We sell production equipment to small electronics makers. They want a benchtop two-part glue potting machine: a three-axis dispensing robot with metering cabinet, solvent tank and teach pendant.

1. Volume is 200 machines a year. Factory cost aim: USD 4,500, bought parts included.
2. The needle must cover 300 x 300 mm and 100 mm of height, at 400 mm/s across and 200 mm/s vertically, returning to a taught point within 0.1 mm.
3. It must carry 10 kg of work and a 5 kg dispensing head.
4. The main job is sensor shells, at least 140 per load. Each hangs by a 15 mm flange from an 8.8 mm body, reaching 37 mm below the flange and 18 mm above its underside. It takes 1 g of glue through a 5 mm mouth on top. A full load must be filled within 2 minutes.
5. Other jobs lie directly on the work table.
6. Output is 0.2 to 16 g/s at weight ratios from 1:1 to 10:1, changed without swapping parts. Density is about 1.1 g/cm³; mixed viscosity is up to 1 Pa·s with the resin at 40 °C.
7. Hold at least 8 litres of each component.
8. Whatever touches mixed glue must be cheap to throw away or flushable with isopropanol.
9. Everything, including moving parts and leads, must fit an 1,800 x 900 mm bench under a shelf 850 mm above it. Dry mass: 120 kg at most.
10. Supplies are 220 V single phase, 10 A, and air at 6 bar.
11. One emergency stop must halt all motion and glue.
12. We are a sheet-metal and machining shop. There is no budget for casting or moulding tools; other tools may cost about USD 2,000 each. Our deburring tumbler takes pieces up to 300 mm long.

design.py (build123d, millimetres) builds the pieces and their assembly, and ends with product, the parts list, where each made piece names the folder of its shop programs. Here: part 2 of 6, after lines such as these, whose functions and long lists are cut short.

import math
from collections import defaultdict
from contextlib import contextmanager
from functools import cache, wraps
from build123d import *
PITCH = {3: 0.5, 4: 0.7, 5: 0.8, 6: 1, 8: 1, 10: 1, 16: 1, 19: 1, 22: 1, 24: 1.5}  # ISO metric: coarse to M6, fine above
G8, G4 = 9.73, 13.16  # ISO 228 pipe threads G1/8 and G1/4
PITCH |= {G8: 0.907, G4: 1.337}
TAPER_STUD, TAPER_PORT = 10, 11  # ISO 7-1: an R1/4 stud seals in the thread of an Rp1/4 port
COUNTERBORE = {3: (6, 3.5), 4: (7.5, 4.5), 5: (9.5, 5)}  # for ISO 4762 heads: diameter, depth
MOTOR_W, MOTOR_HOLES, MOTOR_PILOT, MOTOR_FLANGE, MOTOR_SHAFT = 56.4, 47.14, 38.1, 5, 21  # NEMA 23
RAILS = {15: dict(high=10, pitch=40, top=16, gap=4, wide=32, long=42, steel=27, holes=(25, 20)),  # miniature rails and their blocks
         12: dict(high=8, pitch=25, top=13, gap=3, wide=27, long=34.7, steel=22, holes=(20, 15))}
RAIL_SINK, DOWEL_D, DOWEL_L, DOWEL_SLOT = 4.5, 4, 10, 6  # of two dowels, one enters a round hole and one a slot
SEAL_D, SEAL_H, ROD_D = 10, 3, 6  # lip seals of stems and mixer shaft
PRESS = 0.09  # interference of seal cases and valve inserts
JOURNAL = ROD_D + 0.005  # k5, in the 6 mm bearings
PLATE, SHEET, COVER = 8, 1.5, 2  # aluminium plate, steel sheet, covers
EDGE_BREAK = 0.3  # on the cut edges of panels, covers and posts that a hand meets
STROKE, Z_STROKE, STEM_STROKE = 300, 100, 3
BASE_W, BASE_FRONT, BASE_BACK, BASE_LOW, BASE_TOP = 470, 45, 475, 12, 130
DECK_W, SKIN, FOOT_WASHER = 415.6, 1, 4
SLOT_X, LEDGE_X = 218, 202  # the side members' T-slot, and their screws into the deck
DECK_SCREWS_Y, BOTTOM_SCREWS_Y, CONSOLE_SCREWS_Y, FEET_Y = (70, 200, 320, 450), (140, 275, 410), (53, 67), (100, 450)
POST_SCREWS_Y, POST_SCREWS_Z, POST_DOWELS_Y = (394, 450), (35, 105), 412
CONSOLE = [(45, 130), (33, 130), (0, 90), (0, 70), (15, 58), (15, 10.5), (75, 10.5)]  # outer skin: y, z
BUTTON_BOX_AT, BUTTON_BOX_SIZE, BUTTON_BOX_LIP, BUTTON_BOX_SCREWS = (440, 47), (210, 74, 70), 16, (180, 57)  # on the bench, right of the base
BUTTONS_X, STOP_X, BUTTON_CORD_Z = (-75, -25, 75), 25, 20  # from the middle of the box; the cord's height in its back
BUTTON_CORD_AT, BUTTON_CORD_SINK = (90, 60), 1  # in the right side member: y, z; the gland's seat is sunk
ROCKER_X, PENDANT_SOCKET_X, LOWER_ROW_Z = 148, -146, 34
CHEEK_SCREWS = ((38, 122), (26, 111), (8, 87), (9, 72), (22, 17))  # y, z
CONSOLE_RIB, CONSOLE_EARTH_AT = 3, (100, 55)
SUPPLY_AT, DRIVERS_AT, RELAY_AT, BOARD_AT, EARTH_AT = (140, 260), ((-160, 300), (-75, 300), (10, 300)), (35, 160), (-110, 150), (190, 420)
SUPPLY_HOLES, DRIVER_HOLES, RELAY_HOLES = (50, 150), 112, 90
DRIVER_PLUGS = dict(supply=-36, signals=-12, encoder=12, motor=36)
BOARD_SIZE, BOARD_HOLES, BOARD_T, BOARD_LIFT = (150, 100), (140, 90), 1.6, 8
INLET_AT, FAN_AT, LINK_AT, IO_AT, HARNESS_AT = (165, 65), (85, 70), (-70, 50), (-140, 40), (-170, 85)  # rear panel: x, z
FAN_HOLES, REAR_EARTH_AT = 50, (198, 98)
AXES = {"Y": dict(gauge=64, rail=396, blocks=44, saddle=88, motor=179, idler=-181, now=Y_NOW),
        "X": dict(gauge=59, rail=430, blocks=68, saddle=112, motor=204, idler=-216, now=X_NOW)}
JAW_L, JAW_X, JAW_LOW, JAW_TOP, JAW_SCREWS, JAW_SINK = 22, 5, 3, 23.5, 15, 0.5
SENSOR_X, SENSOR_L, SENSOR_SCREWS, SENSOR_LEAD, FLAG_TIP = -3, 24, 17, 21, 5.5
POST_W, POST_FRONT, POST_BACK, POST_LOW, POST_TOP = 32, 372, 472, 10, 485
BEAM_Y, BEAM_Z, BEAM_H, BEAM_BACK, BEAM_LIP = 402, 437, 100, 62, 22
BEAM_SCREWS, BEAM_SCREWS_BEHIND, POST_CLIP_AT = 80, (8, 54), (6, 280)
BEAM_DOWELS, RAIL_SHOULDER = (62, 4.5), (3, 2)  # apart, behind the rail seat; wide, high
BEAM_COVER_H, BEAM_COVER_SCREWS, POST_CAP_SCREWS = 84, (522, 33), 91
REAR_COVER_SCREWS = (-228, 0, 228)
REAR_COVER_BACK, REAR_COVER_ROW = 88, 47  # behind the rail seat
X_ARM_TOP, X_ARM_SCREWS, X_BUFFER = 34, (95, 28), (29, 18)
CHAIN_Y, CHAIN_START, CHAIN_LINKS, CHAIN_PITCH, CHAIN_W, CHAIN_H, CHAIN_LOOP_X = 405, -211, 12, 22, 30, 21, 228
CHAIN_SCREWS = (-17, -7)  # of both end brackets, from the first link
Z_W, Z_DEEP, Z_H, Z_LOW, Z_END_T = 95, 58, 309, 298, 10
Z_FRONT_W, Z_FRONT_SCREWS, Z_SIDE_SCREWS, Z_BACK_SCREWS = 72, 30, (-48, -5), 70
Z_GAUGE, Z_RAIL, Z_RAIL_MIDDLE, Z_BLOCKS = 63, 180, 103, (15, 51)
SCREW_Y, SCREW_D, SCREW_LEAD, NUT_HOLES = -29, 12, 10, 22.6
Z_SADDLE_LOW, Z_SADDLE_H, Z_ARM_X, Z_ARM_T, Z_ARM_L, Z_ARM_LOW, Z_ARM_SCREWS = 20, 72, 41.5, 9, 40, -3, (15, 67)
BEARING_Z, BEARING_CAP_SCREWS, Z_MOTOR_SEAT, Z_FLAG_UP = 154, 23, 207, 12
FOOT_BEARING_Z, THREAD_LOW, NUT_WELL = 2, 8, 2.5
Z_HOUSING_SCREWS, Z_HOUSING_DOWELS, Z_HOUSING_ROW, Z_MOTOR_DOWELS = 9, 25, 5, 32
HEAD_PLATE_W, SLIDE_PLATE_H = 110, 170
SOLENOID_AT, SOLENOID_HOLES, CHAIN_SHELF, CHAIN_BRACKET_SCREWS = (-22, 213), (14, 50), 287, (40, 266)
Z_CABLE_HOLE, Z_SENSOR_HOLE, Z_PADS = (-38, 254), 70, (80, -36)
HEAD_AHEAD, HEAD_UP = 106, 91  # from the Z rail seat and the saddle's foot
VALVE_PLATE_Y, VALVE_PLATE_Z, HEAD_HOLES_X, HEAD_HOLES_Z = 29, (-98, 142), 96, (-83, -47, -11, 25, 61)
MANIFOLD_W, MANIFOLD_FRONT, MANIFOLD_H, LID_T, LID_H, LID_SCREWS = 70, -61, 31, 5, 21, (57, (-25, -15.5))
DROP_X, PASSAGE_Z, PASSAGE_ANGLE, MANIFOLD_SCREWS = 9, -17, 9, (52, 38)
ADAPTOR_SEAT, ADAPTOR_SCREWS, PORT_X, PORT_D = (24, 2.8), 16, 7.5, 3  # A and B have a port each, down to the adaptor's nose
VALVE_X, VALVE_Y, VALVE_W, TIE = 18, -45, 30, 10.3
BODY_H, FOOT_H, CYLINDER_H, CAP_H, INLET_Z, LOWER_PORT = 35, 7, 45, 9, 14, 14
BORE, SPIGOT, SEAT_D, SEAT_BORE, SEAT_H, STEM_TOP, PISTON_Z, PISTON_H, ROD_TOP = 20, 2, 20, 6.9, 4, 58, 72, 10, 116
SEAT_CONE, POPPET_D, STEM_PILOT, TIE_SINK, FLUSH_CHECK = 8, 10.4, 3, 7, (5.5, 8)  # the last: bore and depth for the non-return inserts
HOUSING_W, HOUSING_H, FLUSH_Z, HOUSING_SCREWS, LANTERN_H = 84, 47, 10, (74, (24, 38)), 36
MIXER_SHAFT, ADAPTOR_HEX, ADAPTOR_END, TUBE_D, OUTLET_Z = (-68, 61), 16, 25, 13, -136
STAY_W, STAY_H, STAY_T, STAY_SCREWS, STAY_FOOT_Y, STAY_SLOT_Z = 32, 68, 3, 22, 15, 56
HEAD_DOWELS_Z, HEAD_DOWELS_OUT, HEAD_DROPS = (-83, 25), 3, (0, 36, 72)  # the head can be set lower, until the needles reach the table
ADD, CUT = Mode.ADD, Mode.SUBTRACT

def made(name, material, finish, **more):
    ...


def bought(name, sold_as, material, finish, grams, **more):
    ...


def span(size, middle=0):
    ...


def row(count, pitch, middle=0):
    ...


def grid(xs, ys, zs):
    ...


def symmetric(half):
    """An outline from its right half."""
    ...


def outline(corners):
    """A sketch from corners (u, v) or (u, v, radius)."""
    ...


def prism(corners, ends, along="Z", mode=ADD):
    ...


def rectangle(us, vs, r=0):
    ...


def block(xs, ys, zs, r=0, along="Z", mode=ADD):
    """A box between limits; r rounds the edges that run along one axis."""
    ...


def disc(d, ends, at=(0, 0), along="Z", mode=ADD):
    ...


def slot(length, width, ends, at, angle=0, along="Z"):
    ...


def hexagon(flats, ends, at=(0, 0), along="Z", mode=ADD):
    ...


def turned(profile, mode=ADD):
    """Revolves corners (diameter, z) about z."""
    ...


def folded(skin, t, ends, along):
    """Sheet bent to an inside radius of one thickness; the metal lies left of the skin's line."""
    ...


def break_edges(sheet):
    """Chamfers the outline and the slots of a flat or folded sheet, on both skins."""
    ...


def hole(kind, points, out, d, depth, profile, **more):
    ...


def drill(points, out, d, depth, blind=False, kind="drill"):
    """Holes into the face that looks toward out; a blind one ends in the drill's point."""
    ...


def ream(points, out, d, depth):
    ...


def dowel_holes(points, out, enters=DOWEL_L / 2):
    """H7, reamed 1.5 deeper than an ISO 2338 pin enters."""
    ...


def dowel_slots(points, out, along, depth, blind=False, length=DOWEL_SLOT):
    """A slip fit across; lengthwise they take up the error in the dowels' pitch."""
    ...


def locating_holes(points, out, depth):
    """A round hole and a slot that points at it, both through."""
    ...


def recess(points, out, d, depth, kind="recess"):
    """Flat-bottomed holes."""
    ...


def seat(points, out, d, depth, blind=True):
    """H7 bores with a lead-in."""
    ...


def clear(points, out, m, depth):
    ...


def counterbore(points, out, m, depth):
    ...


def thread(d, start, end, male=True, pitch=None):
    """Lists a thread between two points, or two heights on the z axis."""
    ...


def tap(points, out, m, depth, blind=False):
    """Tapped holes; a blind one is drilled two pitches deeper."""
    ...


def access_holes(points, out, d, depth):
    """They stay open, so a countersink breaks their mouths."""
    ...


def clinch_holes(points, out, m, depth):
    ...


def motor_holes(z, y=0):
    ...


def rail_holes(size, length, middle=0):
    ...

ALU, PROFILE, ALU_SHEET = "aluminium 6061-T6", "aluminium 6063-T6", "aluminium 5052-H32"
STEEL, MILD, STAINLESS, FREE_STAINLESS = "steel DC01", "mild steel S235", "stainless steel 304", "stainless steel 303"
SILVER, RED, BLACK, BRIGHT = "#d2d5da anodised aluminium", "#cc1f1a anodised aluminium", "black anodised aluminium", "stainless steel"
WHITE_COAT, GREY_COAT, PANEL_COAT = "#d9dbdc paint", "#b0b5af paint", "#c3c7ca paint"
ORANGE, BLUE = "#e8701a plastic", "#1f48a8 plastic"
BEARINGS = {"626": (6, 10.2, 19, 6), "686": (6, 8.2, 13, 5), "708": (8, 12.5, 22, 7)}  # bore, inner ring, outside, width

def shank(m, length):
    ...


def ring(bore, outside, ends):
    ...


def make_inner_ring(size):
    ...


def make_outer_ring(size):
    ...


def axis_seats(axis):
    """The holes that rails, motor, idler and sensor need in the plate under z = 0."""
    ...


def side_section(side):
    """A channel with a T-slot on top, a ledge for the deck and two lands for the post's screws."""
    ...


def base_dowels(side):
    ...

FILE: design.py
def side_member(side):
    with BuildPart() as member:
        prism(side_section(side), (BASE_FRONT, BASE_BACK), "Y")
        clear(grid(side * LEDGE_X, DECK_SCREWS_Y, BASE_TOP - SKIN - PLATE), "+Z", 4, 6)
        tap(grid(side * SLOT_X, BOTTOM_SCREWS_Y + CONSOLE_SCREWS_Y, BASE_LOW), "-Z", 4, 8)
        tap(grid(side * SLOT_X, FEET_Y, BASE_LOW), "-Z", 5, 8)
        tap(grid(side * BASE_W / 2, POST_SCREWS_Y, POST_SCREWS_Z), (side, 0, 0), 6, 10)
        dowel_holes(base_dowels(side), (side, 0, 0))
        tap(grid(side * (BASE_W / 2 - 5), BASE_BACK, POST_SCREWS_Z), "+Y", 4, 10, blind=True)
        if side > 0:  # the button box's cord
            drill([(BASE_W / 2, *BUTTON_CORD_AT)], "+X", 16.3, 4)
            recess([(BASE_W / 2, *BUTTON_CORD_AT)], "+X", 24, BUTTON_CORD_SINK)
    return member.part


@made("Left side member", PROFILE, SILVER)
def make_left_side_member():
    return side_member(-1)


@made("Right side member", PROFILE, SILVER)
def make_right_side_member():
    return side_member(1)


def d_sub_cutout(x, y, z, holes):
    """IEC 60807-3 cut-out in the sheet behind y."""
    block(span(holes - 6, x), (y, y + SHEET), span(11, z), 2, "Y", CUT)
    drill(grid(span(holes, x), y, z), "-Y", 3.2, SHEET)


@made("Console", STEEL, WHITE_COAT)
def make_console():
    front = CONSOLE[4][0]
    with BuildPart() as console:
        folded(CONSOLE, SHEET, span(BASE_W - 2 * SHEET), "X")
        block(span(28.5, ROCKER_X), (front, front + SHEET), span(22, LOWER_ROW_Z), mode=CUT)
        d_sub_cutout(PENDANT_SOCKET_X, front, LOWER_ROW_Z, 25)
        drill(grid(span(2 * SLOT_X), CONSOLE_SCREWS_Y, BASE_LOW), "+Z", 5, SHEET)
    return console.part


def cheek_screws(x):
    return [(x, y, z) for y, z in CHEEK_SCREWS]


@made("Console rib", MILD, WHITE_COAT)
def make_console_rib():  # welded into each end, to take the cheek's screws
    radii = (2 * SHEET, 2 * SHEET, 2 * SHEET, SHEET, 2 * SHEET)
    with BuildPart() as rib:
        with BuildSketch(Plane.YZ):
            add(outline([CONSOLE[0], *((*c, r) for c, r in zip(CONSOLE[1:], radii)), (BASE_FRONT, CONSOLE[5][1])]))
            offset(amount=-SHEET, kind=Kind.INTERSECTION)
        extrude(amount=CONSOLE_RIB / 2, both=True)
        tap(cheek_screws(CONSOLE_RIB / 2), "+X", 3, CONSOLE_RIB)
    return rib.part


@made("Console cheek", STEEL, WHITE_COAT)
def make_console_cheek():
    with BuildPart() as cheek:
        prism([CONSOLE[0], *((*c, 2 * SHEET) for c in CONSOLE[1:6]), (BASE_FRONT, CONSOLE[5][1])], span(SHEET), "X")
        drill(cheek_screws(SHEET / 2), "+X", 3.8, SHEET)
    return cheek.part


def button_box_screws(z):
    return grid(*map(span, BUTTON_BOX_SCREWS), z)


@made("Button box", STEEL, WHITE_COAT)
def make_button_box():  # open below, with lips that take the floor's screws
    wide, deep, high = BUTTON_BOX_SIZE
    half, lip = deep / 2, deep / 2 - BUTTON_BOX_LIP
    with BuildPart() as box:
        folded([(lip, 0), (half, 0), (half, high), (-half, high), (-half, 0), (-lip, 0)], SHEET, span(wide - 2 * SHEET), "X")
        drill(grid(BUTTONS_X, 0, high), "+Z", 19.3, SHEET)
        drill([(STOP_X, 0, high)], "+Z", 16.3, SHEET)
        drill([(0, half, BUTTON_CORD_Z)], "+Y", 16.3, SHEET)
        clinch_holes(button_box_screws(0), "-Z", 4, SHEET)
    return box.part


@made("Button box end", STEEL, WHITE_COAT)
def make_button_box_end():
    _, deep, high = BUTTON_BOX_SIZE
    with BuildPart() as end:
        block(span(SHEET), span(deep), (0, high), 2 * SHEET, "X")
    return end.part


@made("Button box floor", STEEL, WHITE_COAT)
def make_button_box_floor():
    wide, deep, _ = BUTTON_BOX_SIZE
    with BuildPart() as floor:
        block(span(wide), span(deep), (-SHEET, 0), 2)
        clear(button_box_screws(0), "+Z", 4, SHEET)
    return floor.part


def supply_screws(z):
    return grid(*map(span, SUPPLY_HOLES), z)


def board_screws(z, at=(0, 0)):
    return grid(span(BOARD_HOLES[0], at[0]), span(BOARD_HOLES[1], at[1]), z)


def unit_screws(z):
    """Of the three drivers and the safety relay."""
    return [p for x, y in DRIVERS_AT for p in grid(x, span(DRIVER_HOLES, y), z)] + grid(RELAY_AT[0], span(RELAY_HOLES, RELAY_AT[1]), z)


@made("Bottom panel", "galvanised steel DX51D", "zinc steel")
def make_bottom_panel():
    with BuildPart() as panel:
        block(span(BASE_W - 1), (CONSOLE[-1][0] + 1, BASE_BACK - 0.5), (-COVER, 0), 2)
        drill(grid(span(2 * SLOT_X), BOTTOM_SCREWS_Y, 0), "+Z", 5, COVER)
        drill(grid(span(2 * SLOT_X), FEET_Y, 0), "+Z", 6, COVER)
        clear([Vector(p) + SUPPLY_AT for p in supply_screws(0)], "+Z", 4, COVER)
        drill(board_screws(0, BOARD_AT), "+Z", 4.2, COVER)
        clinch_holes([*unit_screws(0), (*EARTH_AT, 0)], "+Z", 4, COVER)
        for x in row(8, 12, SUPPLY_AT[0]):  # air inlet
            slot(45, 5, (-COVER, 0), (x, 115), 90)
    return panel.part


@made("Rear panel", STEEL, WHITE_COAT)
def make_rear_panel():
    with BuildPart() as panel:
        block(span(BASE_W), (0, SHEET), (BASE_LOW - COVER, BASE_TOP), 2, "Y")
        drill(grid(span(BASE_W - 10), 0, POST_SCREWS_Z), "-Y", 5, SHEET)
        block(span(27.5, INLET_AT[0]), (0, SHEET), span(32, INLET_AT[1]), 2, "Y", CUT)  # IEC 60320 C14 inlet with fuse
        clear(grid(span(40, INLET_AT[0]), 0, INLET_AT[1]) + grid(span(FAN_HOLES, FAN_AT[0]), 0, span(FAN_HOLES, FAN_AT[1])), "-Y", 3, SHEET)
        for z in row(7, 7):
            slot(54 if abs(z) < 15 else 36, 4, (0, SHEET), (FAN_AT[0], FAN_AT[1] + z), along="Y")
        clear([(REAR_EARTH_AT[0], 0, REAR_EARTH_AT[1])], "-Y", 4, SHEET)  # earth stud, masked from the powder
        drill([(LINK_AT[0], 0, LINK_AT[1])], "-Y", 16.3, SHEET)
        drill([(HARNESS_AT[0], 0, HARNESS_AT[1])], "-Y", 30, SHEET)
        d_sub_cutout(IO_AT[0], 0, IO_AT[1], 63.5)
        break_edges(panel)
    return panel.part


@made("Motion board", "FR4", "green plastic")
def make_motion_board():
    with BuildPart() as board:
        block(*map(span, BOARD_SIZE), (0, BOARD_T))
        drill(board_screws(BOARD_T), "+Z", 3.2, BOARD_T)
    return board.part


@bought("Power supply", "enclosed power supply 24 V 350 W, 14.6 A, 215 x 115 x 30, 230 V in", "aluminium", "aluminium", 760)
def make_power_supply():
    with BuildPart() as supply:
        block(span(115), span(215), (0, 30))
        block(span(111), (-108, -90), (16, 30), mode=CUT)
        recess(grid(row(9, 9.5), -99, 16), "+Z", 7, 2)  # screw terminals
        recess([(15, 55, 30)], "+Z", 58, 1.5)  # fan
        tap(supply_screws(0), "-Z", 4, 5)
    return supply.part


def stepper_driver(plugs):
    with BuildPart() as driver:
        block(span(75), span(120), (0, 4))
        block((-37.5, 24), span(102), (4, 34))
        block((24, 37.5), span(96), (4, 20))
        recess(grid(31, [DRIVER_PLUGS[name] for name in plugs], 20), "+Z", 9, 2)
        clear(grid(0, span(DRIVER_HOLES), 4), "+Z", 4, 4)
    return driver.part


@bought("Motor driver", "closed-loop stepper driver 20 to 50 V, 5 A peak, 118 x 75 x 34", "aluminium", "black paint", 260)
def make_motor_driver():
    return stepper_driver(DRIVER_PLUGS)


@bought("Mixer driver", "open-loop stepper driver DM542, 20 to 50 V, 4.2 A peak, 118 x 75 x 34", "aluminium", "black paint", 240)
def make_mixer_driver():
    return stepper_driver(("supply", "signals", "motor"))


@bought("Safety relay", "two-channel safety relay with reset and feedback loop, 24 V coil, five NO contacts 16 A, one of them opening 0.3 s late, panel mount", "PA6", "yellow plastic", 190)
def make_safety_relay():
    with BuildPart() as relay:
        block(span(36), span(100), (0, 4))
        block(span(36), span(78), (4, 45))
        recess(grid(span(18), row(4, 18), 45), "+Z", 7, 2)
        clear(grid(0, span(RELAY_HOLES), 4), "+Z", 4, 4)
    return relay.part


@bought("Earth tag", "ring terminal M4, 1.5 mm2", "copper", "tin", 1)
def make_earth_tag():
    with BuildPart() as tag:
        block(span(8), (-4, 14), (0, 1), 3)
        block(span(4), (7, 14), (1, 4))
        clear([(0, 0, 1)], "+Z", 4, 1)
    return tag.part


@bought("Fan", "fan 60 x 15, 24 V 2 W", "PBT", "black plastic", 40)
def make_fan():
    with BuildPart() as fan:
        block(span(60), span(60), (0, 15), 4)
        disc(57, (0, 15), mode=CUT)
        disc(26, (1, 15))
        with PolarLocations(20, 7):  # blades
            with Locations(Location((0, 0, 8), (40, 0, 0))):
                Box(17.4, 13, 1)
        tap(grid(span(FAN_HOLES), span(FAN_HOLES), 0), "-Z", 3, 15)
    return fan.part


@bought("Mains inlet", "IEC appliance inlet C14, 10 A, with fuse and insulating boot, screwed", "PA6", "black plastic", 18)
def make_mains_inlet():
    with BuildPart() as inlet:  # flange behind the panel
        block(span(50), span(36), (-6, 0), 8)
        block(span(27), span(31.5), (-30, 4), 2)
        block(span(23), (-3, 13), (-12, 4), 3, mode=CUT)
        for x, y in ((-7, 3), (0, 7), (7, 3)):
            block(span(2, x), span(4, y), (-12, 1))
        tap(grid(span(40), 0, 0), "+Z", 3, 6)
    return inlet.part


def d_sub_socket(holes):
    with BuildPart() as socket:  # flange behind the panel
        block(span(holes + 6), span(12.5), (-5, 0), 1)
        block(span(holes - 7), span(10), (-10, -5), 1)
        prism(symmetric([(holes / 2 - 5.5, -4, 2), (holes / 2 - 4, 4, 2)]), (0, 7))
        tap(grid(span(holes), 0, 0), "+Z", 3, 5)
    return socket.part


@bought("Pendant socket", "D-sub socket, 9 pins, with threaded flange", "steel", "nickel", 7)
def make_pendant_socket():
    return d_sub_socket(25)


@bought("IO socket", "D-sub socket, 37 pins, with threaded flange", "steel", "nickel", 16)
def make_io_socket():
    return d_sub_socket(63.5)


@bought("Jack post", "D-sub jack post M3", "brass", "nickel", 1)
def make_jack_post():
    with BuildPart() as post:
        hexagon(5, (0, 4.5))
        disc(3, (-6, 0))
        thread(3, 0, -6)
        tap([(0, 0, 4.5)], "+Z", 3, 4)
    return post.part


@bought("Pendant plug", "moulded D-sub plug, 9 pins, of the pendant cable", "PVC", ORANGE, 18)
def make_pendant_plug():
    with BuildPart() as plug:  # bears on the jack posts at z = 0
        prism(symmetric([(17, 0), (17, 14, 2), (8.5, 14), (8, 28), (5, 33)]), span(15), "Y")
        turned([(0, 33), (11, 33), (8, 46), (0, 46)])
        block(span(18.6), span(10), (-4, 0), 2)
        block(span(17), span(8.2), (-4, 1.2), 1, mode=CUT)
        drill(grid(span(25), 0, 14), "+Z", 3.2, 14)
    return plug.part


@bought("Plug screw", "D-sub thumb screw M3", "steel", ORANGE, 2)
def make_plug_screw():
    with BuildPart() as screw:
        turned([(0, 18), (6.5, 18, 1), (6.5, 0), *shank(3, 17)])
        thread(3, -12, -17)
    return screw.part


@bought("Link socket", "GX aviation connector, 16 mm panel socket with plug, 8 pins, 125 V, 4 A", "zinc", "nickel", 26)
def make_link_socket():
    with BuildPart() as socket:
        turned([(0, -12), (16, -12), (16, 0), (19, 0), (19, 12), (15, 12), (15, 28), (10, 34), (0, 34)])
        thread(16, 0, -9)
    return socket.part


ROCKER = "KCD4 mains switch with red neon rocker, cut-out 28.5 x 22, 2-pole, 16 A, 230 V"
PUSH = "GQ19 stainless button switch, 2 NO, 24 V 3 A"
LIT_PUSH = "GQ19 stainless button switch with green light ring, 1 NO, 24 V 3 A"
STOP = "LA16 mushroom switch for emergency stop, turn to release, 2 NC, 24 V 3 A"


@bought("Power switch", ROCKER, "PA6", "black plastic", 11)
def make_power_switch():
    with BuildPart() as switch:
        block(span(31), span(25), (0, 2.2), 1)
        block(span(28.2), span(21.7), (-17, 0))
        prism(symmetric([(14.1, -8), (14.8, -SHEET)]), span(8), "Y")  # snap arms
        block(span(22.4), span(17.4), (-4, 2.2), mode=CUT)
    return switch.part


@bought("Power rocker", ROCKER, "PC", "red, lit", 4)
def make_power_rocker():
    with BuildPart() as rocker:
        prism([(-11, -4), (11, -4), (11, 3), (0, 3.5), (-11, 6.5)], span(17), "Y")
    return rocker.part


def button_cap(bore, d, top):
    """Its collar keeps it in the bezel."""
    with BuildPart() as cap:
        turned([(bore and bore + 1, -3), (d + 1, -3), (d + 1, -2), (d, -2), (d, top), (bore, top), *([(bore, -2), (bore + 1, -2)] if bore else [])])
    return cap.part


def push_button(well):
    with BuildPart() as body:
        turned([(0, -30), (16, -30), (16, -16), (19, -16), (19, 0), (22, 0), (22, 0.8), (19.5, 2), (well, 2), (well, -2), (well + 1, -2), (well + 1, -3), (0, -3)])
        thread(19, 0, -16)
    return body.part


@bought("Push button", PUSH, STAINLESS, BRIGHT, 22)
def make_push_button():
    return push_button(15)


@bought("Push button cap", PUSH, STAINLESS, BRIGHT, 4)
def make_push_button_cap():
    return button_cap(0, 14.8, 2.3)


@bought("Start button", LIT_PUSH, STAINLESS, BRIGHT, 22)
def make_start_button():
    return push_button(17)


@bought("Start button ring", LIT_PUSH, "PC", "green, lit", 1)
def make_start_button_ring():
    return button_cap(13, 17, 2)


@bought("Start button cap", LIT_PUSH, STAINLESS, BRIGHT, 3)
def make_start_button_cap():
    return button_cap(0, 12.8, 2.3)


@bought("Emergency stop", STOP, "PA6", "yellow plastic", 10)
def make_emergency_stop():
    with BuildPart() as body:
        turned([(0, -30), (14.5, -30), (14.5, -10), (16, -10), (16, 0), (23, 0), (23, 7), (14, 9), (14, 13), (10, 13), (10, 19), (0, 19)])
        thread(16, 0, -10)
        thread(10, 13, 19)
    return body.part


@bought("Emergency stop head", STOP, "PA6", "#c41a22 plastic", 6)
def make_emergency_stop_head():
    with BuildPart() as head:
        turned([(0, 20), (10, 20), (10, 13), (24, 13), (30, 16), (30, 23, 2), (14, 25), (0, 25)])
        thread(10, 13, 20, male=False)
    return head.part


# ---------------------------------------------------------------- Gantry

POST_Y, POST_WALL = (POST_FRONT + POST_BACK) / 2, 5.5


def post_section(side):
    """Outline and the two cells, about the post's middle; the thicker wall lies toward the base."""
    w, d = POST_W / 2, (POST_BACK - POST_FRONT) / 2
    grooves = [(w - u, y + v) for y in span(44) for u, v in ((0, -3), (1.2, -2), (1.2, 2), (0, 3))]
    return symmetric([(w, -d, 1), *grooves, (w, d, 1)]), [rectangle(span(23, side), span(39, y), 2) for y in span(43)]


def post_screws(x):
    return grid(x, [y - POST_Y for y in POST_SCREWS_Y], POST_SCREWS_Z), grid(x, [BEAM_Y + y - POST_Y for y in BEAM_SCREWS_BEHIND], span(BEAM_SCREWS, BEAM_Z))


def x_buffer_seat(side):
    return -side * POST_W / 2, BEAM_Y - X_BUFFER[1] - POST_Y, BEAM_Z + X_BUFFER[0]


def post(side):
    shape, cells = post_section(side)
    with BuildPart() as part:
        prism(shape, (POST_LOW, POST_TOP))
        for cell in cells:
            prism(cell, (POST_LOW, POST_TOP), mode=CUT)
        chamfer(part.faces().sort_by(Axis.Z)[0].outer_wire().edges(), EDGE_BREAK)  # the open lower end
        for points in post_screws(side * POST_W / 2):  # heads pass the outer wall and bear on the inner
            clear(points, (side, 0, 0), 6, POST_W)
            access_holes(points, (side, 0, 0), 11, 4)
        for y, heights in ((POST_DOWELS_Y, POST_SCREWS_Z), (BEAM_Y + BEAM_DOWELS[1], span(BEAM_DOWELS[0], BEAM_Z))):  # they square the beam to the base
            locating_holes(grid(-side * POST_W / 2, y - POST_Y, heights), (-side, 0, 0), POST_WALL)
        tap(grid(side * (BEAM_COVER_SCREWS[0] - BASE_W - POST_W) / 2, POST_FRONT - POST_Y, span(BEAM_COVER_SCREWS[1], BEAM_Z)), "-Y", 4, 11)
        tap(grid(0, span(POST_CAP_SCREWS), POST_TOP), "+Z", 4, 8, blind=True)
        tap([x_buffer_seat(side)], (-side, 0, 0), 4, 8)
        if side < 0:
            tap([(POST_CLIP_AT[0], POST_BACK - POST_Y, POST_CLIP_AT[1])], "+Y", 4, 9)
    return part.part


@made("Left post", PROFILE, SILVER)
def make_left_post():
    return post(-1)


@made("Right post", PROFILE, SILVER)
def make_right_post():
    return post(1)


@made("Post cap", ALU_SHEET, SILVER)
def make_post_cap():
    with BuildPart() as cap:
        block(span(POST_W), span(POST_BACK - POST_FRONT), (0, COVER), 1)
        clear(grid(0, span(POST_CAP_SCREWS), COVER), "+Z", 4, COVER)
    return cap.part


def beam_section(stock=0):
    """The profile is extruded with stock on both rail seats and on the shoulder that the lower rail lies against."""
    half = [(30, -PLATE, 1), (30, -BEAM_BACK, 1), (BEAM_H / 2, -BEAM_BACK, 1), (BEAM_H / 2, BEAM_LIP, 1), (BEAM_H / 2 - 3, BEAM_LIP, 1), (BEAM_H / 2 - 3, 0, 1)]
    (inner, edge), (wide, high) = X_RAIL_SEAT, RAIL_SHOULDER
    floor = [(edge + wide, 0), (edge + wide, high), (edge - stock, high), (edge - stock, stock)]
    if stock:
        floor += [(inner, stock), (inner - stock, 0), (stock - inner, 0), (-inner, stock), (-edge, stock), (-edge - stock, 0)]
    return [*half, *floor, *symmetric(half)[len(half):]]


X_RAIL_SEAT = span(15, AXES["X"]["gauge"] / 2)
BEAM_CELLS = [rectangle(span(14, x), (4 - REAR_COVER_ROW, -15), 2) for x in span(BEAM_SCREWS)]


def beam_dowels(side):
    return grid(span(BEAM_DOWELS[0]), side * BASE_W / 2, -BEAM_DOWELS[1])


@made("Beam", PROFILE, SILVER)
def make_beam():
    with BuildPart() as beam:
        prism(beam_section(), span(BASE_W), "Y")
        for cell in BEAM_CELLS:
            prism(cell, span(BASE_W), "Y", CUT)
        axis_seats("X")
        for side in (-1, 1):
            tap(grid(span(BEAM_SCREWS), side * BASE_W / 2, [-y for y in BEAM_SCREWS_BEHIND]), (0, side, 0), 6, 13, blind=True)
            dowel_holes(beam_dowels(side), (0, side, 0))
            tap(grid(side * BEAM_H / 2, REAR_COVER_SCREWS, -REAR_COVER_ROW), (side, 0, 0), 4, 8, blind=True)
        tap(grid(-BEAM_H / 2, [CHAIN_START + x for x in CHAIN_SCREWS], BEAM_Y - CHAIN_Y), "-X", 4, 8, blind=True)
    return beam.part


@made("Beam cover", ALU_SHEET, SILVER)
def make_beam_cover():
    with BuildPart() as cover:
        block(span(BASE_W + 2 * POST_W), (-COVER, 0), span(BEAM_COVER_H), 1, "Y")
        drill(grid(span(BEAM_COVER_SCREWS[0]), 0, span(BEAM_COVER_SCREWS[1])), "+Y", 5, COVER)
        break_edges(cover)
    return cover.part


@made("Beam rear cover", ALU_SHEET, SILVER)
def make_beam_rear_cover():
    half, front = BEAM_H / 2 + COVER, 7 - REAR_COVER_ROW
    with BuildPart() as cover:
        folded([(-half, front), (-half, -REAR_COVER_BACK), (half, -REAR_COVER_BACK), (half, front)], COVER, span(BASE_W - 2), "Y")
        for side in (-1, 1):
            drill(grid(side * half, REAR_COVER_SCREWS, -REAR_COVER_ROW), (side, 0, 0), 5, COVER)
        break_edges(cover)
    return cover.part


CHAIN = "cable drag chain 18 x 25, radius 50, 28 links with end brackets"


def chain_links(count):
    """Links from x = 0 on, and the end bracket's tongue before them."""
    with BuildPart() as link:
        block(span(CHAIN_PITCH), span(CHAIN_W - 2), (0, CHAIN_H), 3, "Y")
        disc(CHAIN_H - 3, span(CHAIN_W), (0, CHAIN_H / 2), "Y")
        block(span(CHAIN_PITCH), span(CHAIN_W - 6), (2, CHAIN_H - 1.5), mode=CUT)
        block(span(10), span(CHAIN_W - 6), (2, CHAIN_H), mode=CUT)
        for y in span(CHAIN_W):
            disc(6, span(3, y), (0, CHAIN_H / 2), "Y", CUT)
    with BuildPart() as chain:
        block((-24, 4), span(CHAIN_W - 2), (0, 2))
        clear(grid(CHAIN_SCREWS, 0, 2), "+Z", 4, 2)
        with Locations(grid(row(count, CHAIN_PITCH, count * CHAIN_PITCH / 2), 0, 0)):
            add(link.part)
    return chain.part


@bought("Drag chain", CHAIN + ", lying run", "PA6", "black plastic", 90)
def make_drag_chain():  # the links that never lift; the rolling rest is drawn with the cables
    return chain_links(CHAIN_LINKS)


@bought("Drag chain end", CHAIN + ", moving end", "PA6", "black plastic", 20)
def make_drag_chain_end():
    return chain_links(2)


# ---------------------------------------------------------------- Z unit

Z_PLATES = (Z_END_T / 2, Z_MOTOR_SEAT - PLATE / 2, Z_H - Z_END_T / 2)  # heights of the screws of foot, motor and top plate
Z_SADDLE_BACK = -RAILS[12]["top"]
Z_SADDLE_FRONT = Z_SADDLE_BACK - PLATE


def x_arm_screws(y):
    return grid(span(X_ARM_SCREWS[1]), y, span(X_ARM_SCREWS[0], BEAM_Z - Z_LOW))


def housing_row(apart, y, z=BEARING_Z):
    return grid(span(apart), y, z + Z_HOUSING_ROW)


def z_pads(z):
    return grid(span(Z_PADS[0]), Z_PADS[1], z)


@made("Z back plate", ALU, SILVER)
def make_z_back_plate():
    with BuildPart() as plate:
        block(span(Z_W), (0, PLATE), (0, Z_H))
        tap(grid(span(Z_GAUGE), 0, rail_holes(12, Z_RAIL, Z_RAIL_MIDDLE)), "-Y", 3, PLATE)
        home = Z_SADDLE_LOW + Z_STROKE + Z_FLAG_UP
        tap(grid(SENSOR_X, 0, span(SENSOR_SCREWS, home)), "-Y", 3, PLATE)
        counterbore(x_arm_screws(0), "-Y", 4, PLATE)
        locating_holes(grid(0, 0, span(X_ARM_SCREWS[0], BEAM_Z - Z_LOW)), "-Y", PLATE)
        locating_holes(housing_row(Z_HOUSING_DOWELS, 0), "-Y", PLATE)  # both bearings and the motor are doweled in line
        locating_holes(grid(span(Z_MOTOR_DOWELS), 0, Z_PLATES[1]), "-Y", PLATE)
        dowel_slots([(0, 0, Z_PLATES[0] / 2)], "-Y", "+Z", PLATE, length=Z_END_T)  # open below, for the foot plate's dowel
        tap(grid(span(CHAIN_BRACKET_SCREWS[0]), 0, CHAIN_BRACKET_SCREWS[1]), "-Y", 4, PLATE)
        drill([(Z_CABLE_HOLE[0], 0, Z_CABLE_HOLE[1]), (SENSOR_X, 0, Z_SENSOR_HOLE)], "-Y", 14, PLATE)
        counterbore(grid(span(Z_BACK_SCREWS), PLATE, Z_PLATES) + housing_row(Z_HOUSING_SCREWS, PLATE), "+Y", 4, PLATE)
    return plate.part


def z_cross_plate(t):
    block(span(Z_W), (-Z_DEEP, 0), (0, t))
    tap(grid(span(Z_BACK_SCREWS), 0, t / 2), "+Y", 4, 10, blind=True)


def z_cover_threads():
    tap(grid(span(Z_FRONT_SCREWS), -Z_DEEP, Z_END_T / 2), "-Y", 3, 7, blind=True)
    for side in (-1, 1):
        tap(grid(side * Z_W / 2, Z_SIDE_SCREWS, Z_END_T / 2), (side, 0, 0), 3, 7, blind=True)


@made("Z foot plate", ALU, SILVER)
def make_z_foot_plate():
    with BuildPart() as plate:
        z_cross_plate(Z_END_T)
        z_cover_threads()
        drill([(0, SCREW_Y, Z_END_T)], "+Z", 10, Z_END_T)
        recess([(0, SCREW_Y, Z_END_T)], "+Z", 41, NUT_WELL)  # room for the nut's flange while the pads give
        seat([(0, SCREW_Y, Z_END_T - NUT_WELL)], "+Z", BEARINGS["686"][2], Z_END_T - NUT_WELL - FOOT_BEARING_Z + 0.5)  # the floating bearing
        dowel_holes([(0, 0, Z_PLATES[0])], "+Y")
    return plate.part


@made("Z top plate", ALU, SILVER)
def make_z_top_plate():
    with BuildPart() as plate:
        z_cross_plate(Z_END_T)
        z_cover_threads()
        recess([(0, SCREW_Y, 0)], "-Z", 53, 2.5)  # over the motor's brake
    return plate.part


@made("Z motor plate", ALU, SILVER)
def make_z_motor_plate():
    with BuildPart() as plate:
        z_cross_plate(PLATE)
        seat([(0, SCREW_Y, PLATE)], "+Z", MOTOR_PILOT + 0.1, PLATE, blind=False)  # NEMA 23 pilot
        tap(motor_holes(PLATE, SCREW_Y), "+Z", 4, PLATE)
        dowel_holes(grid(span(Z_MOTOR_DOWELS), 0, PLATE / 2), "+Y")
    return plate.part


def bearing_cap_screws(z):
    return grid(span(BEARING_CAP_SCREWS), span(BEARING_CAP_SCREWS), z)


@made("Z bearing housing", ALU, SILVER)
def make_z_bearing_housing():
    _, _, outside, wide = BEARINGS["708"]
    with BuildPart() as housing:
        block(span(32), (-16, -SCREW_Y), (-3, 2 * wide - 0.2), 1)
        drill([(0, 0, 2 * wide - 0.2)], "+Z", 18, 2 * wide + 2.8)
        seat([(0, 0, 2 * wide - 0.2)], "+Z", outside, 2 * wide - 0.2)  # the cap bears on the outer rings
        tap(bearing_cap_screws(2 * wide - 0.2), "+Z", 3, 8, blind=True)
        tap(housing_row(Z_HOUSING_SCREWS, -SCREW_Y, 0), "+Y", 4, 10, blind=True)
        dowel_holes(housing_row(Z_HOUSING_DOWELS, -SCREW_Y, 0), "+Y")
    return housing.part


@made("Z bearing cap", STAINLESS, BRIGHT)
def make_z_bearing_cap():
    with BuildPart() as cap:
        block(span(32), span(32), (0, 3), 2)
        drill([(0, 0, 3)], "+Z", 18, 3)
        clear(bearing_cap_screws(3), "+Z", 3, 3)
    return cap.part


BALL_SCREW = "ball screw and nut 12 x 10, thread 146 long, ends machined, 3.9 kN"


@bought("Ball screw", BALL_SCREW, "bearing steel", "bright steel", 125)
def make_ball_screw():
    low, high = FOOT_BEARING_Z, FOOT_BEARING_Z + BEARINGS["686"][3]
    with BuildPart() as screw:
        turned([(0, low - 0.5), (5, low - 0.5), (JOURNAL, low), (JOURNAL, high), (8, high), (8, THREAD_LOW), (SCREW_D, THREAD_LOW), (SCREW_D, BEARING_Z), (8, BEARING_Z),
                (8, BEARING_Z + 20), (6, BEARING_Z + 20), (6, BEARING_Z + 30), (5, BEARING_Z + 30.5), (0, BEARING_Z + 30.5)])
        thread(SCREW_D, THREAD_LOW, BEARING_Z, pitch=SCREW_LEAD)
        thread(8, BEARING_Z + 12, BEARING_Z + 20)
    return screw.part


def nut_screws(z, y=0):
    return grid(span(NUT_HOLES), span(NUT_HOLES, y), z)


@bought("Ball nut", BALL_SCREW, "bearing steel", "grey steel", 120)
def make_ball_nut():
    with BuildPart() as nut:
        turned([(SCREW_D, -8), (40, -8), (40, 0), (23.98, 0), (23.98, 27), (SCREW_D, 27)])
        block(span(40), span(30), (-8, 27), mode=Mode.INTERSECT)
        clear(nut_screws(0), "+Z", 4, 8)
        recess(nut_screws(-8), "-Z", *COUNTERBORE[4])
        thread(SCREW_D, -8, 27, male=False, pitch=SCREW_LEAD)
    return nut.part


@bought("Bearing lock nut", "bearing lock nut M8 x 1 with locking pad", "steel", "black steel", 4)
def make_bearing_lock_nut():
    with BuildPart() as nut:
        disc(11.8, (0, 1))
        hexagon(12, (1, 5.5))
        tap([(0, 0, 5.5)], "+Z", 8, 5.5)
    return nut.part


ANGULAR = "angular contact ball bearing 708, 8 x 22 x 7, paired"


@bought("Bearing 708 inner", ANGULAR, "bearing steel", "ground steel", 4)
def make_bearing_708_inner():
    return make_inner_ring("708")


@bought("Bearing 708 outer", ANGULAR, "bearing steel", "ground steel", 8)
def make_bearing_708_outer():
    return make_outer_ring("708")


def z_block_screws(y):
    across, along = RAILS[12]["holes"]
    return [p for x in span(Z_GAUGE) for z in Z_BLOCKS for p in grid(span(across, x), y, span(along, z))]


@made("Z saddle", ALU, SILVER)
def make_z_saddle():
    half = Z_ARM_X + Z_ARM_T / 2
    with BuildPart() as saddle:  # its fork passes the bearing housing
        prism(symmetric([(half, 0), (half, Z_SADDLE_H), (17, Z_SADDLE_H), (17, 24, 6.5)]), (Z_SADDLE_FRONT, Z_SADDLE_BACK), "Y")
        block(span(31), (SCREW_Y - 16, Z_SADDLE_FRONT), (0, 24))
        seat([(0, SCREW_Y, 0)], "-Z", 24, 24, blind=False)
        tap(nut_screws(0, SCREW_Y), "-Z", 4, 10, blind=True)
        counterbore(z_block_screws(Z_SADDLE_FRONT), "-Y", 3, PLATE)
        tap(grid(span(2 * Z_ARM_X), Z_SADDLE_BACK, Z_ARM_SCREWS), "+Y", 4, PLATE)
        tap(grid(JAW_X, Z_SADDLE_BACK, span(JAW_SCREWS, Z_FLAG_UP)), "+Y", 3, 6)
    return saddle.part


@made("Z arm", ALU, SILVER)
def make_z_arm():
    with BuildPart() as arm:
        block(span(Z_ARM_T), (-Z_ARM_L, 0), (Z_ARM_LOW, Z_SADDLE_H))
        clear(grid(0, 0, Z_ARM_SCREWS), "+Y", 4, Z_ARM_L)
    return arm.part


def head_dowels(y):
    return grid(0, y, [z + HEAD_UP for z in HEAD_DOWELS_Z])

@made("Z slide plate", ALU, SILVER)
def make_z_slide_plate():
    with BuildPart() as plate:
        block(span(HEAD_PLATE_W), (-PLATE, 0), (0, SLIDE_PLATE_H), 2, "Y")
        counterbore(grid(span(2 * Z_ARM_X), -PLATE, Z_ARM_SCREWS), "-Y", 4, PLATE)
        tap(grid(span(HEAD_HOLES_X), -PLATE, [z + HEAD_UP for z in HEAD_HOLES_Z]), "-Y", 5, PLATE)
        ream(head_dowels(-PLATE), "-Y", DOWEL_D, PLATE)
    return plate.part


@made("Z front cover", ALU_SHEET, SILVER)
def make_z_front_cover():
    with BuildPart() as cover:
        block(span(Z_FRONT_W), (-COVER, 0), (0, Z_H), 1, "Y")
        drill(grid(span(Z_FRONT_SCREWS), 0, Z_PLATES[::2]), "+Y", 3.8, COVER)
        break_edges(cover)
    return cover.part


def z_side_cover(nuts=()):
    with BuildPart() as cover:
        block(span(COVER), (-Z_DEEP - COVER, PLATE), (0, Z_H), 1, "X")
        drill(grid(COVER / 2, Z_SIDE_SCREWS, Z_PLATES[::2]), "+X", 3.8, COVER)
        for z in nuts:
            drill([(COVER / 2, SOLENOID_AT[0], SOLENOID_AT[1] + z)], "+X", 4.2, COVER)
        break_edges(cover)
    return cover.part


@made("Z left cover", ALU_SHEET, SILVER)
def make_z_left_cover():
    return z_side_cover(SOLENOID_HOLES)


@made("Z right cover", ALU_SHEET, SILVER)
def make_z_right_cover():
    return z_side_cover()


Z_SEAT_Y = BEAM_Y - X_ARM_TOP - PLATE


@made("Chain bracket", STEEL, "zinc steel")
def make_chain_bracket():
    apart, z = CHAIN_BRACKET_SCREWS
    with BuildPart() as bracket:
        folded([(CHAIN_Y - Z_SEAT_Y + 17, CHAIN_SHELF), (PLATE, CHAIN_SHELF), (PLATE, z - 8)], COVER, span(apart + 16), "X")
        clear(grid(span(apart), PLATE, z), "-Y", 4, COVER)
        clinch_holes(grid(CHAIN_SCREWS, CHAIN_Y - Z_SEAT_Y, CHAIN_SHELF), "+Z", 4, COVER)
    return bracket.part


PILOT_VALVE = "5/2 solenoid valve G1/8 with silencers, 24 V 3 W, 8 bar"


@bought("Solenoid valve", PILOT_VALVE, "aluminium", "#d8d8d4 paint", 150)
def make_solenoid_valve():
    with BuildPart() as valve:  # seats on x = 0
        block((-22, 0), span(35), (0, 64), 2)
        clear(grid(0, 0, SOLENOID_HOLES), "+X", 3, 22)
        tap(grid(-11, -17.5, (22, 40)), "-Y", G8, 7)
        disc(12, (17.5, 30), (-11, 31), "Y")  # push-in inlet
        recess([(-11, 30, 31)], "+Y", 6, 8)
        disc(8, (64, 98), (-12, 0))  # armature tube and the nut over the coil
        disc(14, (98, 104), (-12, 0))
        block((-20, -17), span(6), (64, 66))
    return valve.part


@bought("Solenoid coil", PILOT_VALVE, "PA6", "black plastic", 70)
def make_solenoid_coil():
    with BuildPart() as coil:
        block((-22, -2), span(26), (64, 98), 3)
        disc(8, (64, 98), (-12, 0), mode=CUT)
        block((-20, -17), span(6), (64, 66), mode=CUT)
        block((-52, -22), span(21), (76, 98), 3, "X")  # plug
        disc(15, (-66, -52), (0, 87), "X")
    return coil.part


@bought("Twin elbow", "push-in branch elbow G1/8, two 4 mm tubes, swivelling, 10 bar", "PBT", BLUE, 12)
def make_twin_elbow():
    with BuildPart() as elbow:
        turned([(0, -6), (G8, -6), (G8, 0), (13, 0), (13, 20, 2), (0, 20)])
        thread(G8, 0, -6)
        for z in (5.5, 14.5):
            disc(8.5, (0, 15), (0, z), "X")
            disc(4, (0, 15), (0, z), "X", CUT)
        disc(5, (-6, 17.5), mode=CUT)
    return elbow.part


# ---------------------------------------------------------------- Twin valve and mixer

CYLINDER_Z = BODY_H + FOOT_H
CAP_Z = CYLINDER_Z + CYLINDER_H
STROKE_NUT_Z = CAP_Z + CAP_H + STEM_STROKE
GLUE_SEAL_SINK, SPIGOT_FIT, PISTON_D = SPIGOT + 0.2, 0.03, BORE - 0.2


def tie_screws(z, hand=1):
    """One diagonal ties the actuator to the body, the other the whole valve to the manifold."""
    return [(TIE, hand * TIE, z), (-TIE, -hand * TIE, z)]


def tie_holes(z):
    return tie_screws(z) + tie_screws(z, -1)


@made("Valve plate", ALU, SILVER)
def make_valve_plate():
    with BuildPart() as plate:
        block(span(HEAD_PLATE_W), (0, PLATE), VALVE_PLATE_Z, 5, "Y")
        counterbore(grid(span(HEAD_HOLES_X), 0, HEAD_HOLES_Z), "-Y", 5, PLATE)
        tap(grid(span(HOUSING_SCREWS[0]), 0, HOUSING_SCREWS[1]) + grid(span(STAY_SCREWS), 0, OUTLET_Z + STAY_SLOT_Z), "-Y", 4, PLATE)
        tap([(-38, 0, VALVE_PLATE_Z[1] - 7)], "-Y", 4, PLATE)  # the solvent tee
        lower, upper = (grid(0, PLATE, [z + drop for drop in HEAD_DROPS]) for z in HEAD_DOWELS_Z)
        dowel_holes(upper, "+Y", HEAD_DOWELS_OUT)
        dowel_slots(lower, "+Y", "+Z", HEAD_DOWELS_OUT + 1, blind=True)
    return plate.part


@made("Valve body", ALU, "#a9a9a8 anodised aluminium")
def make_valve_body():
    with BuildPart() as body:
        block(span(VALVE_W), span(VALVE_W), (0, BODY_H), 1.5)
        ream([(0, 0, BODY_H)], "+Z", ROD_D, 14)
        seat([(0, 0, BODY_H)], "+Z", SEAL_D, SEAL_H + GLUE_SEAL_SINK)  # the seal, and over it the actuator's spigot
        drill([(0, 0, 0)], "-Z", 9, 22, blind=True)  # glue chamber
        seat([(0, 0, 0)], "-Z", SEAT_D, SEAT_H)
        recess([(0, 0, 0)], "-Z", 12.6, SEAT_H + 1.2)  # O-ring over the seat
        tap([(VALVE_W / 2, 0, INLET_Z)], "+X", G4, TAPER_PORT, blind=True)  # ISO 7-1 Rp1/4, drilled into the chamber
        tap(tie_screws(BODY_H), "+Z", 4, 8, blind=True)
        clear(tie_screws(BODY_H, -1), "+Z", 4, BODY_H)
    return body.part


SEAT = [(SEAT_CONE, 0), (SEAT_BORE, (SEAT_CONE - SEAT_BORE) / 2), (SEAT_BORE, SEAT_H), (SEAT_D, SEAT_H), (SEAT_D, 0)]


@made("Valve seat", "acetal (POM)", "white plastic")
def make_valve_seat():
    with BuildPart() as part:
        turned(SEAT)
    return part.part


ROD_FIT = ROD_D - 0.04
STEM_NECK = (4.3, 16)  # diameter, top: room for glue through the seat
STEM = [(0, -3), (POPPET_D, -3), (POPPET_D, (SEAT_CONE - POPPET_D) / 2), (STEM_NECK[0], (SEAT_CONE - STEM_NECK[0]) / 2), STEM_NECK, (ROD_FIT, STEM_NECK[1] + 0.8), (ROD_FIT, STEM_TOP - 0.5), (ROD_FIT - 0.6, STEM_TOP), (3, STEM_TOP), (3, STEM_TOP + 1.5),
        (4, STEM_TOP + 1.5), (4, STEM_TOP + 6.5), (3, STEM_TOP + 7), (0, STEM_TOP + 7)]


@made("Valve stem", FREE_STAINLESS, BRIGHT)
def make_valve_stem():  # its cone rises to shut, and sucks glue back
    with BuildPart() as stem:
        turned(STEM)
        block(span(POPPET_D), span(1.8), (STEM[0][1], STEM[0][1] + 1.3), mode=CUT)  # a screwdriver holds it while the piston is screwed on
        thread(4, STEM_TOP + 1.5, STEM_TOP + 7)
    return stem.part


PISTON_GROOVE = (16.6, span(2.6, PISTON_Z + PISTON_H / 2))
PISTON_LOW = STEM_TOP - STEM_PILOT
PISTON = [(0, PISTON_LOW), (9, PISTON_LOW), (10, PISTON_LOW + 0.5), (10, PISTON_Z), (PISTON_D - 1, PISTON_Z), (PISTON_D, PISTON_Z + 0.5), (PISTON_D, PISTON_Z + PISTON_H - 0.5),
          (PISTON_D - 1, PISTON_Z + PISTON_H), (ROD_FIT, PISTON_Z + PISTON_H), (ROD_FIT, ROD_TOP - 0.6), (ROD_FIT - 1.2, ROD_TOP), (0, ROD_TOP)]
PISTON_PILOT = [(ROD_D + 0.6, PISTON_LOW), (ROD_D, PISTON_LOW + 0.3), (ROD_D, STEM_TOP)]


@made("Valve piston", FREE_STAINLESS, BRIGHT)
def make_valve_piston():
    with BuildPart() as piston:
        turned(PISTON)
        turned(rectangle((PISTON_GROOVE[0], BORE), PISTON_GROOVE[1]), CUT)
        turned([(0, PISTON_LOW), *PISTON_PILOT, (0, STEM_TOP)], CUT)  # centres the stem
        tap([(0, 0, STEM_TOP)], "-Z", 4, 8.5, blind=True)
        thread(6, STROKE_NUT_Z - 2, ROD_TOP)
    return piston.part


# 5.7 N/mm: 80 N shut, against 44 N at most from glue at 20 bar; 97 N open, and 57 N from glue under the stem, against 171 N from air at 6 bar
SPRING_D, SPRING_WIRE, SPRING_COILS, SPRING_FITTED, SPRING_FREE = 18, 2, 7, PISTON_Z - CYLINDER_Z - SPIGOT, 42


@made("Valve spring", "spring steel", "bright steel")
def make_valve_spring():
    return ring(SPRING_D - 2 * SPRING_WIRE, SPRING_D, (0, SPRING_FITTED))


FOOT_BORE = ROD_D + 0.5


@made("Cylinder foot", ALU, RED)
def make_cylinder_foot():
    with BuildPart() as foot:
        block(span(VALVE_W), span(VALVE_W), (0, FOOT_H), 1.5)
        disc(BORE - SPIGOT_FIT, (FOOT_H, FOOT_H + SPIGOT))
        disc(SEAL_D - SPIGOT_FIT, (-SPIGOT, 0))  # centres the actuator on the body, and backs the glue seal
        drill([(0, 0, FOOT_H + SPIGOT)], "+Z", FOOT_BORE, FOOT_H + 2 * SPIGOT)
        seat([(0, 0, FOOT_H + SPIGOT)], "+Z", SEAL_D, SEAL_H)
        clear(tie_holes(FOOT_H), "+Z", 4, FOOT_H)
    return foot.part


@made("Air cylinder", ALU, RED)
def make_air_cylinder():
    with BuildPart() as cylinder:
        block(span(VALVE_W), span(VALVE_W), (0, CYLINDER_H), 1.5)
        seat([(0, 0, CYLINDER_H - 0.8)], "+Z", BORE, CYLINDER_H - 0.8, blind=False)
        recess([(0, 0, CYLINDER_H)], "+Z", BORE + 2.6, 0.8)  # O-rings round the spigots
        recess([(0, 0, 0)], "-Z", BORE + 2.6, 0.8)
        clear(tie_holes(CYLINDER_H), "+Z", 4, CYLINDER_H)
        tap([(VALVE_W / 2, 0, LOWER_PORT)], "+X", 5, 5.5)
    return cylinder.part


@made("Cylinder cap", ALU, RED)
def make_cylinder_cap():
    with BuildPart() as cap:
        block(span(VALVE_W), span(VALVE_W), (0, CAP_H), 1.5)
        disc(BORE - SPIGOT_FIT, (-SPIGOT, 0))
        drill([(0, 0, -SPIGOT)], "-Z", ROD_D + 0.3, CAP_H + SPIGOT)
        seat([(0, 0, -SPIGOT)], "-Z", SEAL_D, SEAL_H)
        drill([(7.5, 0, -SPIGOT)], "-Z", 2.5, 7, blind=True)  # air from the port to the piston
        tap([(VALVE_W / 2, 0, CAP_H / 2)], "+X", 5, 5.5, blind=True)
        clear(tie_holes(CAP_H), "+Z", 4, CAP_H)
        recess(tie_holes(CAP_H), "+Z", COUNTERBORE[4][0], TIE_SINK)
    return cap.part


STROKE_NUT = [(6, 0), (14, 0), (15, 0.5), (15, 3.5), (14, 4), (6, 4)]
LOCK_KNOB = [(6, 0), (11, 0), (12, 0.5), (12, 14), (10, 15), (6, 15)]


@made("Stroke nut", FREE_STAINLESS, BRIGHT)
def make_stroke_nut():
    with BuildPart() as nut:
        turned(STROKE_NUT)
        thread(6, 0, STROKE_NUT[-1][1], male=False)
    return nut.part


@made("Lock knob", FREE_STAINLESS, BRIGHT)
def make_lock_knob():
    with BuildPart() as knob:
        turned(LOCK_KNOB)
        thread(6, 0, LOCK_KNOB[-1][1], male=False)
    return knob.part


@bought("Lip seal", "PTFE lip seal in a steel case, 6 x 10 x 3", "PTFE", "white plastic", 0.6)
def make_lip_seal():
    with BuildPart() as seal:
        turned([(ROD_FIT, 0), (SEAL_D + PRESS, 0), (SEAL_D + PRESS, SEAL_H), (8.8, SEAL_H), (8, 1.2), (7.2, SEAL_H), (ROD_FIT, SEAL_H)])
    return seal.part


@bought("Flush check valve", "press-in non-return valve insert 5.5 x 7.3 with barbed sleeve, opens at 0.3 bar, 200 bar", FREE_STAINLESS, BRIGHT, 1)
def make_flush_check_valve():  # lets solvent down, and keeps glue out of the solvent tubes
    bore, deep = FLUSH_CHECK
    return ring(2.5, bore + PRESS, (deep - 7.3, deep))


LID_Y, MANIFOLD_DOWELS = MANIFOLD_FRONT + LID_T, grid(0, span(MANIFOLD_SCREWS[1]), 0)
PASSAGE_X = DROP_X - LID_Y * math.tan(math.radians(PASSAGE_ANGLE))  # where the passages open behind the cleaning lid


def lid_screws(y):
    return grid(span(LID_SCREWS[0]), y, LID_SCREWS[1])


def mixer_ports(z):
    return grid(span(2 * PORT_X), 0, z)


def adaptor_screws(z):
    return grid(0, span(ADAPTOR_SCREWS), z)


ADAPTOR_FACE = ADAPTOR_SEAT[1] - MANIFOLD_H


@made("Manifold", ALU, SILVER)
def make_manifold():
    slant = math.radians(PASSAGE_ANGLE)
    with BuildPart() as manifold:
        block(span(MANIFOLD_W), (MANIFOLD_FRONT, VALVE_PLATE_Y - 1), (-MANIFOLD_H, 0))
        block(span(MANIFOLD_W), (MANIFOLD_FRONT, LID_Y), (-MANIFOLD_H, LID_H + 0.5 - MANIFOLD_H), mode=CUT)
        for side in (-1, 1):  # A and B stay apart down to the disposable tube
            recess([(side * VALVE_X, VALVE_Y, 0)], "+Z", 14, 3 - PASSAGE_Z)
            recess([(side * VALVE_X, VALVE_Y, 0)], "+Z", 17.6, 1.2)  # O-ring under the seat
            out, long = Vector(side * math.sin(slant), -math.cos(slant)), -LID_Y / math.cos(slant)
            hole("drill", [(side * PASSAGE_X, LID_Y, PASSAGE_Z)], out, 5, long, [(0, 1), (5, 1), (5, -long), (0, -long - 1.5)], blind=True)
            drill([(side * DROP_X, 0, 0)], "+Z", 4, -PASSAGE_Z, blind=True)  # solvent
            tap([Vector(p) + (side * VALVE_X, VALVE_Y) for p in tie_screws(0, -1)], "+Z", 4, 7, blind=True)
        drill([(0, 0, 0)], "+Z", ROD_D + 0.5, MANIFOLD_H)
        seat([(0, 0, -MANIFOLD_H)], "-Z", *ADAPTOR_SEAT)
        drill(mixer_ports(-MANIFOLD_H), "-Z", PORT_D, MANIFOLD_H + PASSAGE_Z, blind=True)
        counterbore(adaptor_screws(0), "+Z", 4, MANIFOLD_H)
        counterbore(grid(*map(span, MANIFOLD_SCREWS), -MANIFOLD_H), "-Z", 4, MANIFOLD_H)
        tap(lid_screws(LID_Y), "-Y", 4, 8.5, blind=True)
        dowel_holes(MANIFOLD_DOWELS, "+Z")
    return manifold.part


@made("Cleaning lid", ALU, SILVER)
def make_cleaning_lid():
    with BuildPart() as lid:
        block(span(MANIFOLD_W), (-LID_T, 0), (-MANIFOLD_H, LID_H - MANIFOLD_H))
        recess(grid(span(2 * PASSAGE_X), 0, PASSAGE_Z), "+Y", 10.2, 1.2)  # O-rings
        clear(lid_screws(0), "+Y", 4, LID_T)
    return lid.part


@made("Spindle housing", ALU, SILVER)
def make_spindle_housing():
    with BuildPart() as housing:
        block(span(HOUSING_W), span(2 * VALVE_PLATE_Y), (0, HOUSING_H), 1)
        drill([(0, 0, HOUSING_H)], "+Z", ROD_D + 0.5, HOUSING_H)
        recess([(0, 0, HOUSING_H)], "+Z", 14, 11)
        seat([(0, 0, HOUSING_H)], "+Z", BEARINGS["626"][2], 10)  # the upper bearing stands out and centres the lantern
        tap(motor_holes(HOUSING_H), "+Z", 4, 10.5, blind=True)
        tap(grid(*map(span, MANIFOLD_SCREWS), 0), "-Z", 4, 10, blind=True)
        dowel_holes(MANIFOLD_DOWELS, "-Z")
        for side in (-1, 1):  # solvent ways
            tap([(side * HOUSING_W / 2, 0, FLUSH_Z)], (side, 0, 0), G8, 8, blind=True)  # G1/8
            drill([(side * HOUSING_W / 2, 0, FLUSH_Z)], (side, 0, 0), 3, HOUSING_W / 2 - DROP_X, blind=True)
            drill([(side * DROP_X, 0, 0)], "-Z", 4, FLUSH_Z + 2, blind=True)
            recess([(side * DROP_X, 0, 0)], "-Z", *FLUSH_CHECK)
            recess([(side * DROP_X, 0, 0)], "-Z", 9.2, 1.2)
        screws = grid(span(HOUSING_SCREWS[0]), -VALVE_PLATE_Y, HOUSING_SCREWS[1])
        clear(screws, "-Y", 4, 2 * VALVE_PLATE_Y)
        recess(screws, "-Y", 7.5, 13)
    return housing.part


@made("Motor lantern", ALU, BLACK)
def make_motor_lantern():
    with BuildPart() as lantern:
        block(span(55), span(55), (0, LANTERN_H), 2)
        drill([(0, 0, LANTERN_H)], "+Z", 16, LANTERN_H)
        recess([(0, 0, LANTERN_H)], "+Z", 26, LANTERN_H - 4)
        seat([(0, 0, LANTERN_H)], "+Z", MOTOR_PILOT + 0.1, 2)  # NEMA 23 pilot
        seat([(0, 0, 0)], "-Z", BEARINGS["626"][2], 2.2)
        clear(motor_holes(LANTERN_H), "+Z", 4, LANTERN_H)
        drill(grid(27.5, 0, (9, 25)), "+X", 8, 16)  # to the coupling's screws
    return lantern.part


SHAFT_FLAT, SHAFT_GROOVE = (2, 11), (5.2, span(2, MIXER_SHAFT[0] + 8.5))  # from the axis, long; the groove for the rotor's bead: diameter, ends


@made("Mixer shaft", FREE_STAINLESS, BRIGHT)
def make_mixer_shaft():
    with BuildPart() as shaft:
        disc(JOURNAL, MIXER_SHAFT)
        chamfer(shaft.edges().filter_by(GeomType.CIRCLE), 0.5)
        block((SHAFT_FLAT[0], ROD_D), span(ROD_D), (MIXER_SHAFT[0], MIXER_SHAFT[0] + SHAFT_FLAT[1]), mode=CUT)
        turned(rectangle((SHAFT_GROOVE[0], ROD_D + 1), SHAFT_GROOVE[1]), CUT)
    return shaft.part


ADAPTOR_FLATS, MIXER_NUT_FLATS, MIXER_NUT_H, NOSE_M = 27, 25, 15, 22
MIXER_NUT = [(13.5, 0), (21, 0), (29, 4), (29, MIXER_NUT_H), (NOSE_M, MIXER_NUT_H), (NOSE_M, 5.5), (NOSE_M - PITCH[NOSE_M], 5.5), (NOSE_M - PITCH[NOSE_M], 3), (13.5, 3)]
ADAPTOR_TOP = [(ADAPTOR_SEAT[0] - SPIGOT_FIT - u, z) for u, z in ((0.6, ADAPTOR_SEAT[1]), (0, ADAPTOR_SEAT[1] - 0.3), (0, -0.2))]  # its end bears, its hexagon stands clear
ADAPTOR_NOSE = [(NOSE_M - u, z) for u, z in ((1.4, -ADAPTOR_HEX), (1.4, -ADAPTOR_HEX - 2), (0, -ADAPTOR_HEX - 2), (0, 0.6 - ADAPTOR_END), (1.2, -ADAPTOR_END))]
ADAPTOR_BORE = [(SEAL_D + 0.4, -ADAPTOR_END), (SEAL_D, 0.4 - ADAPTOR_END), (SEAL_D, SEAL_H - ADAPTOR_END), (ROD_D + 0.5, SEAL_H - ADAPTOR_END), (ROD_D + 0.5, ADAPTOR_SEAT[1])]


@made("Mixer adaptor", FREE_STAINLESS, BRIGHT)
def make_mixer_adaptor():  # both ports and the shaft's seal open in its nose, which is wiped when the tube is changed
    top = ADAPTOR_SEAT[1]
    with BuildPart() as adaptor:
        hexagon(ADAPTOR_FLATS, (-ADAPTOR_END, top))
        turned([*ADAPTOR_TOP, (32, ADAPTOR_TOP[-1][1]), (32, -ADAPTOR_HEX), *ADAPTOR_NOSE, *ADAPTOR_BORE], Mode.INTERSECT)
        thread(NOSE_M, -ADAPTOR_HEX - 2, -ADAPTOR_END)
        drill(mixer_ports(top), "+Z", PORT_D, ADAPTOR_END + top)
        recess(mixer_ports(top), "+Z", 6.2, 1.2)  # O-rings
        tap(adaptor_screws(top), "+Z", 4, 8, blind=True)
    return adaptor.part
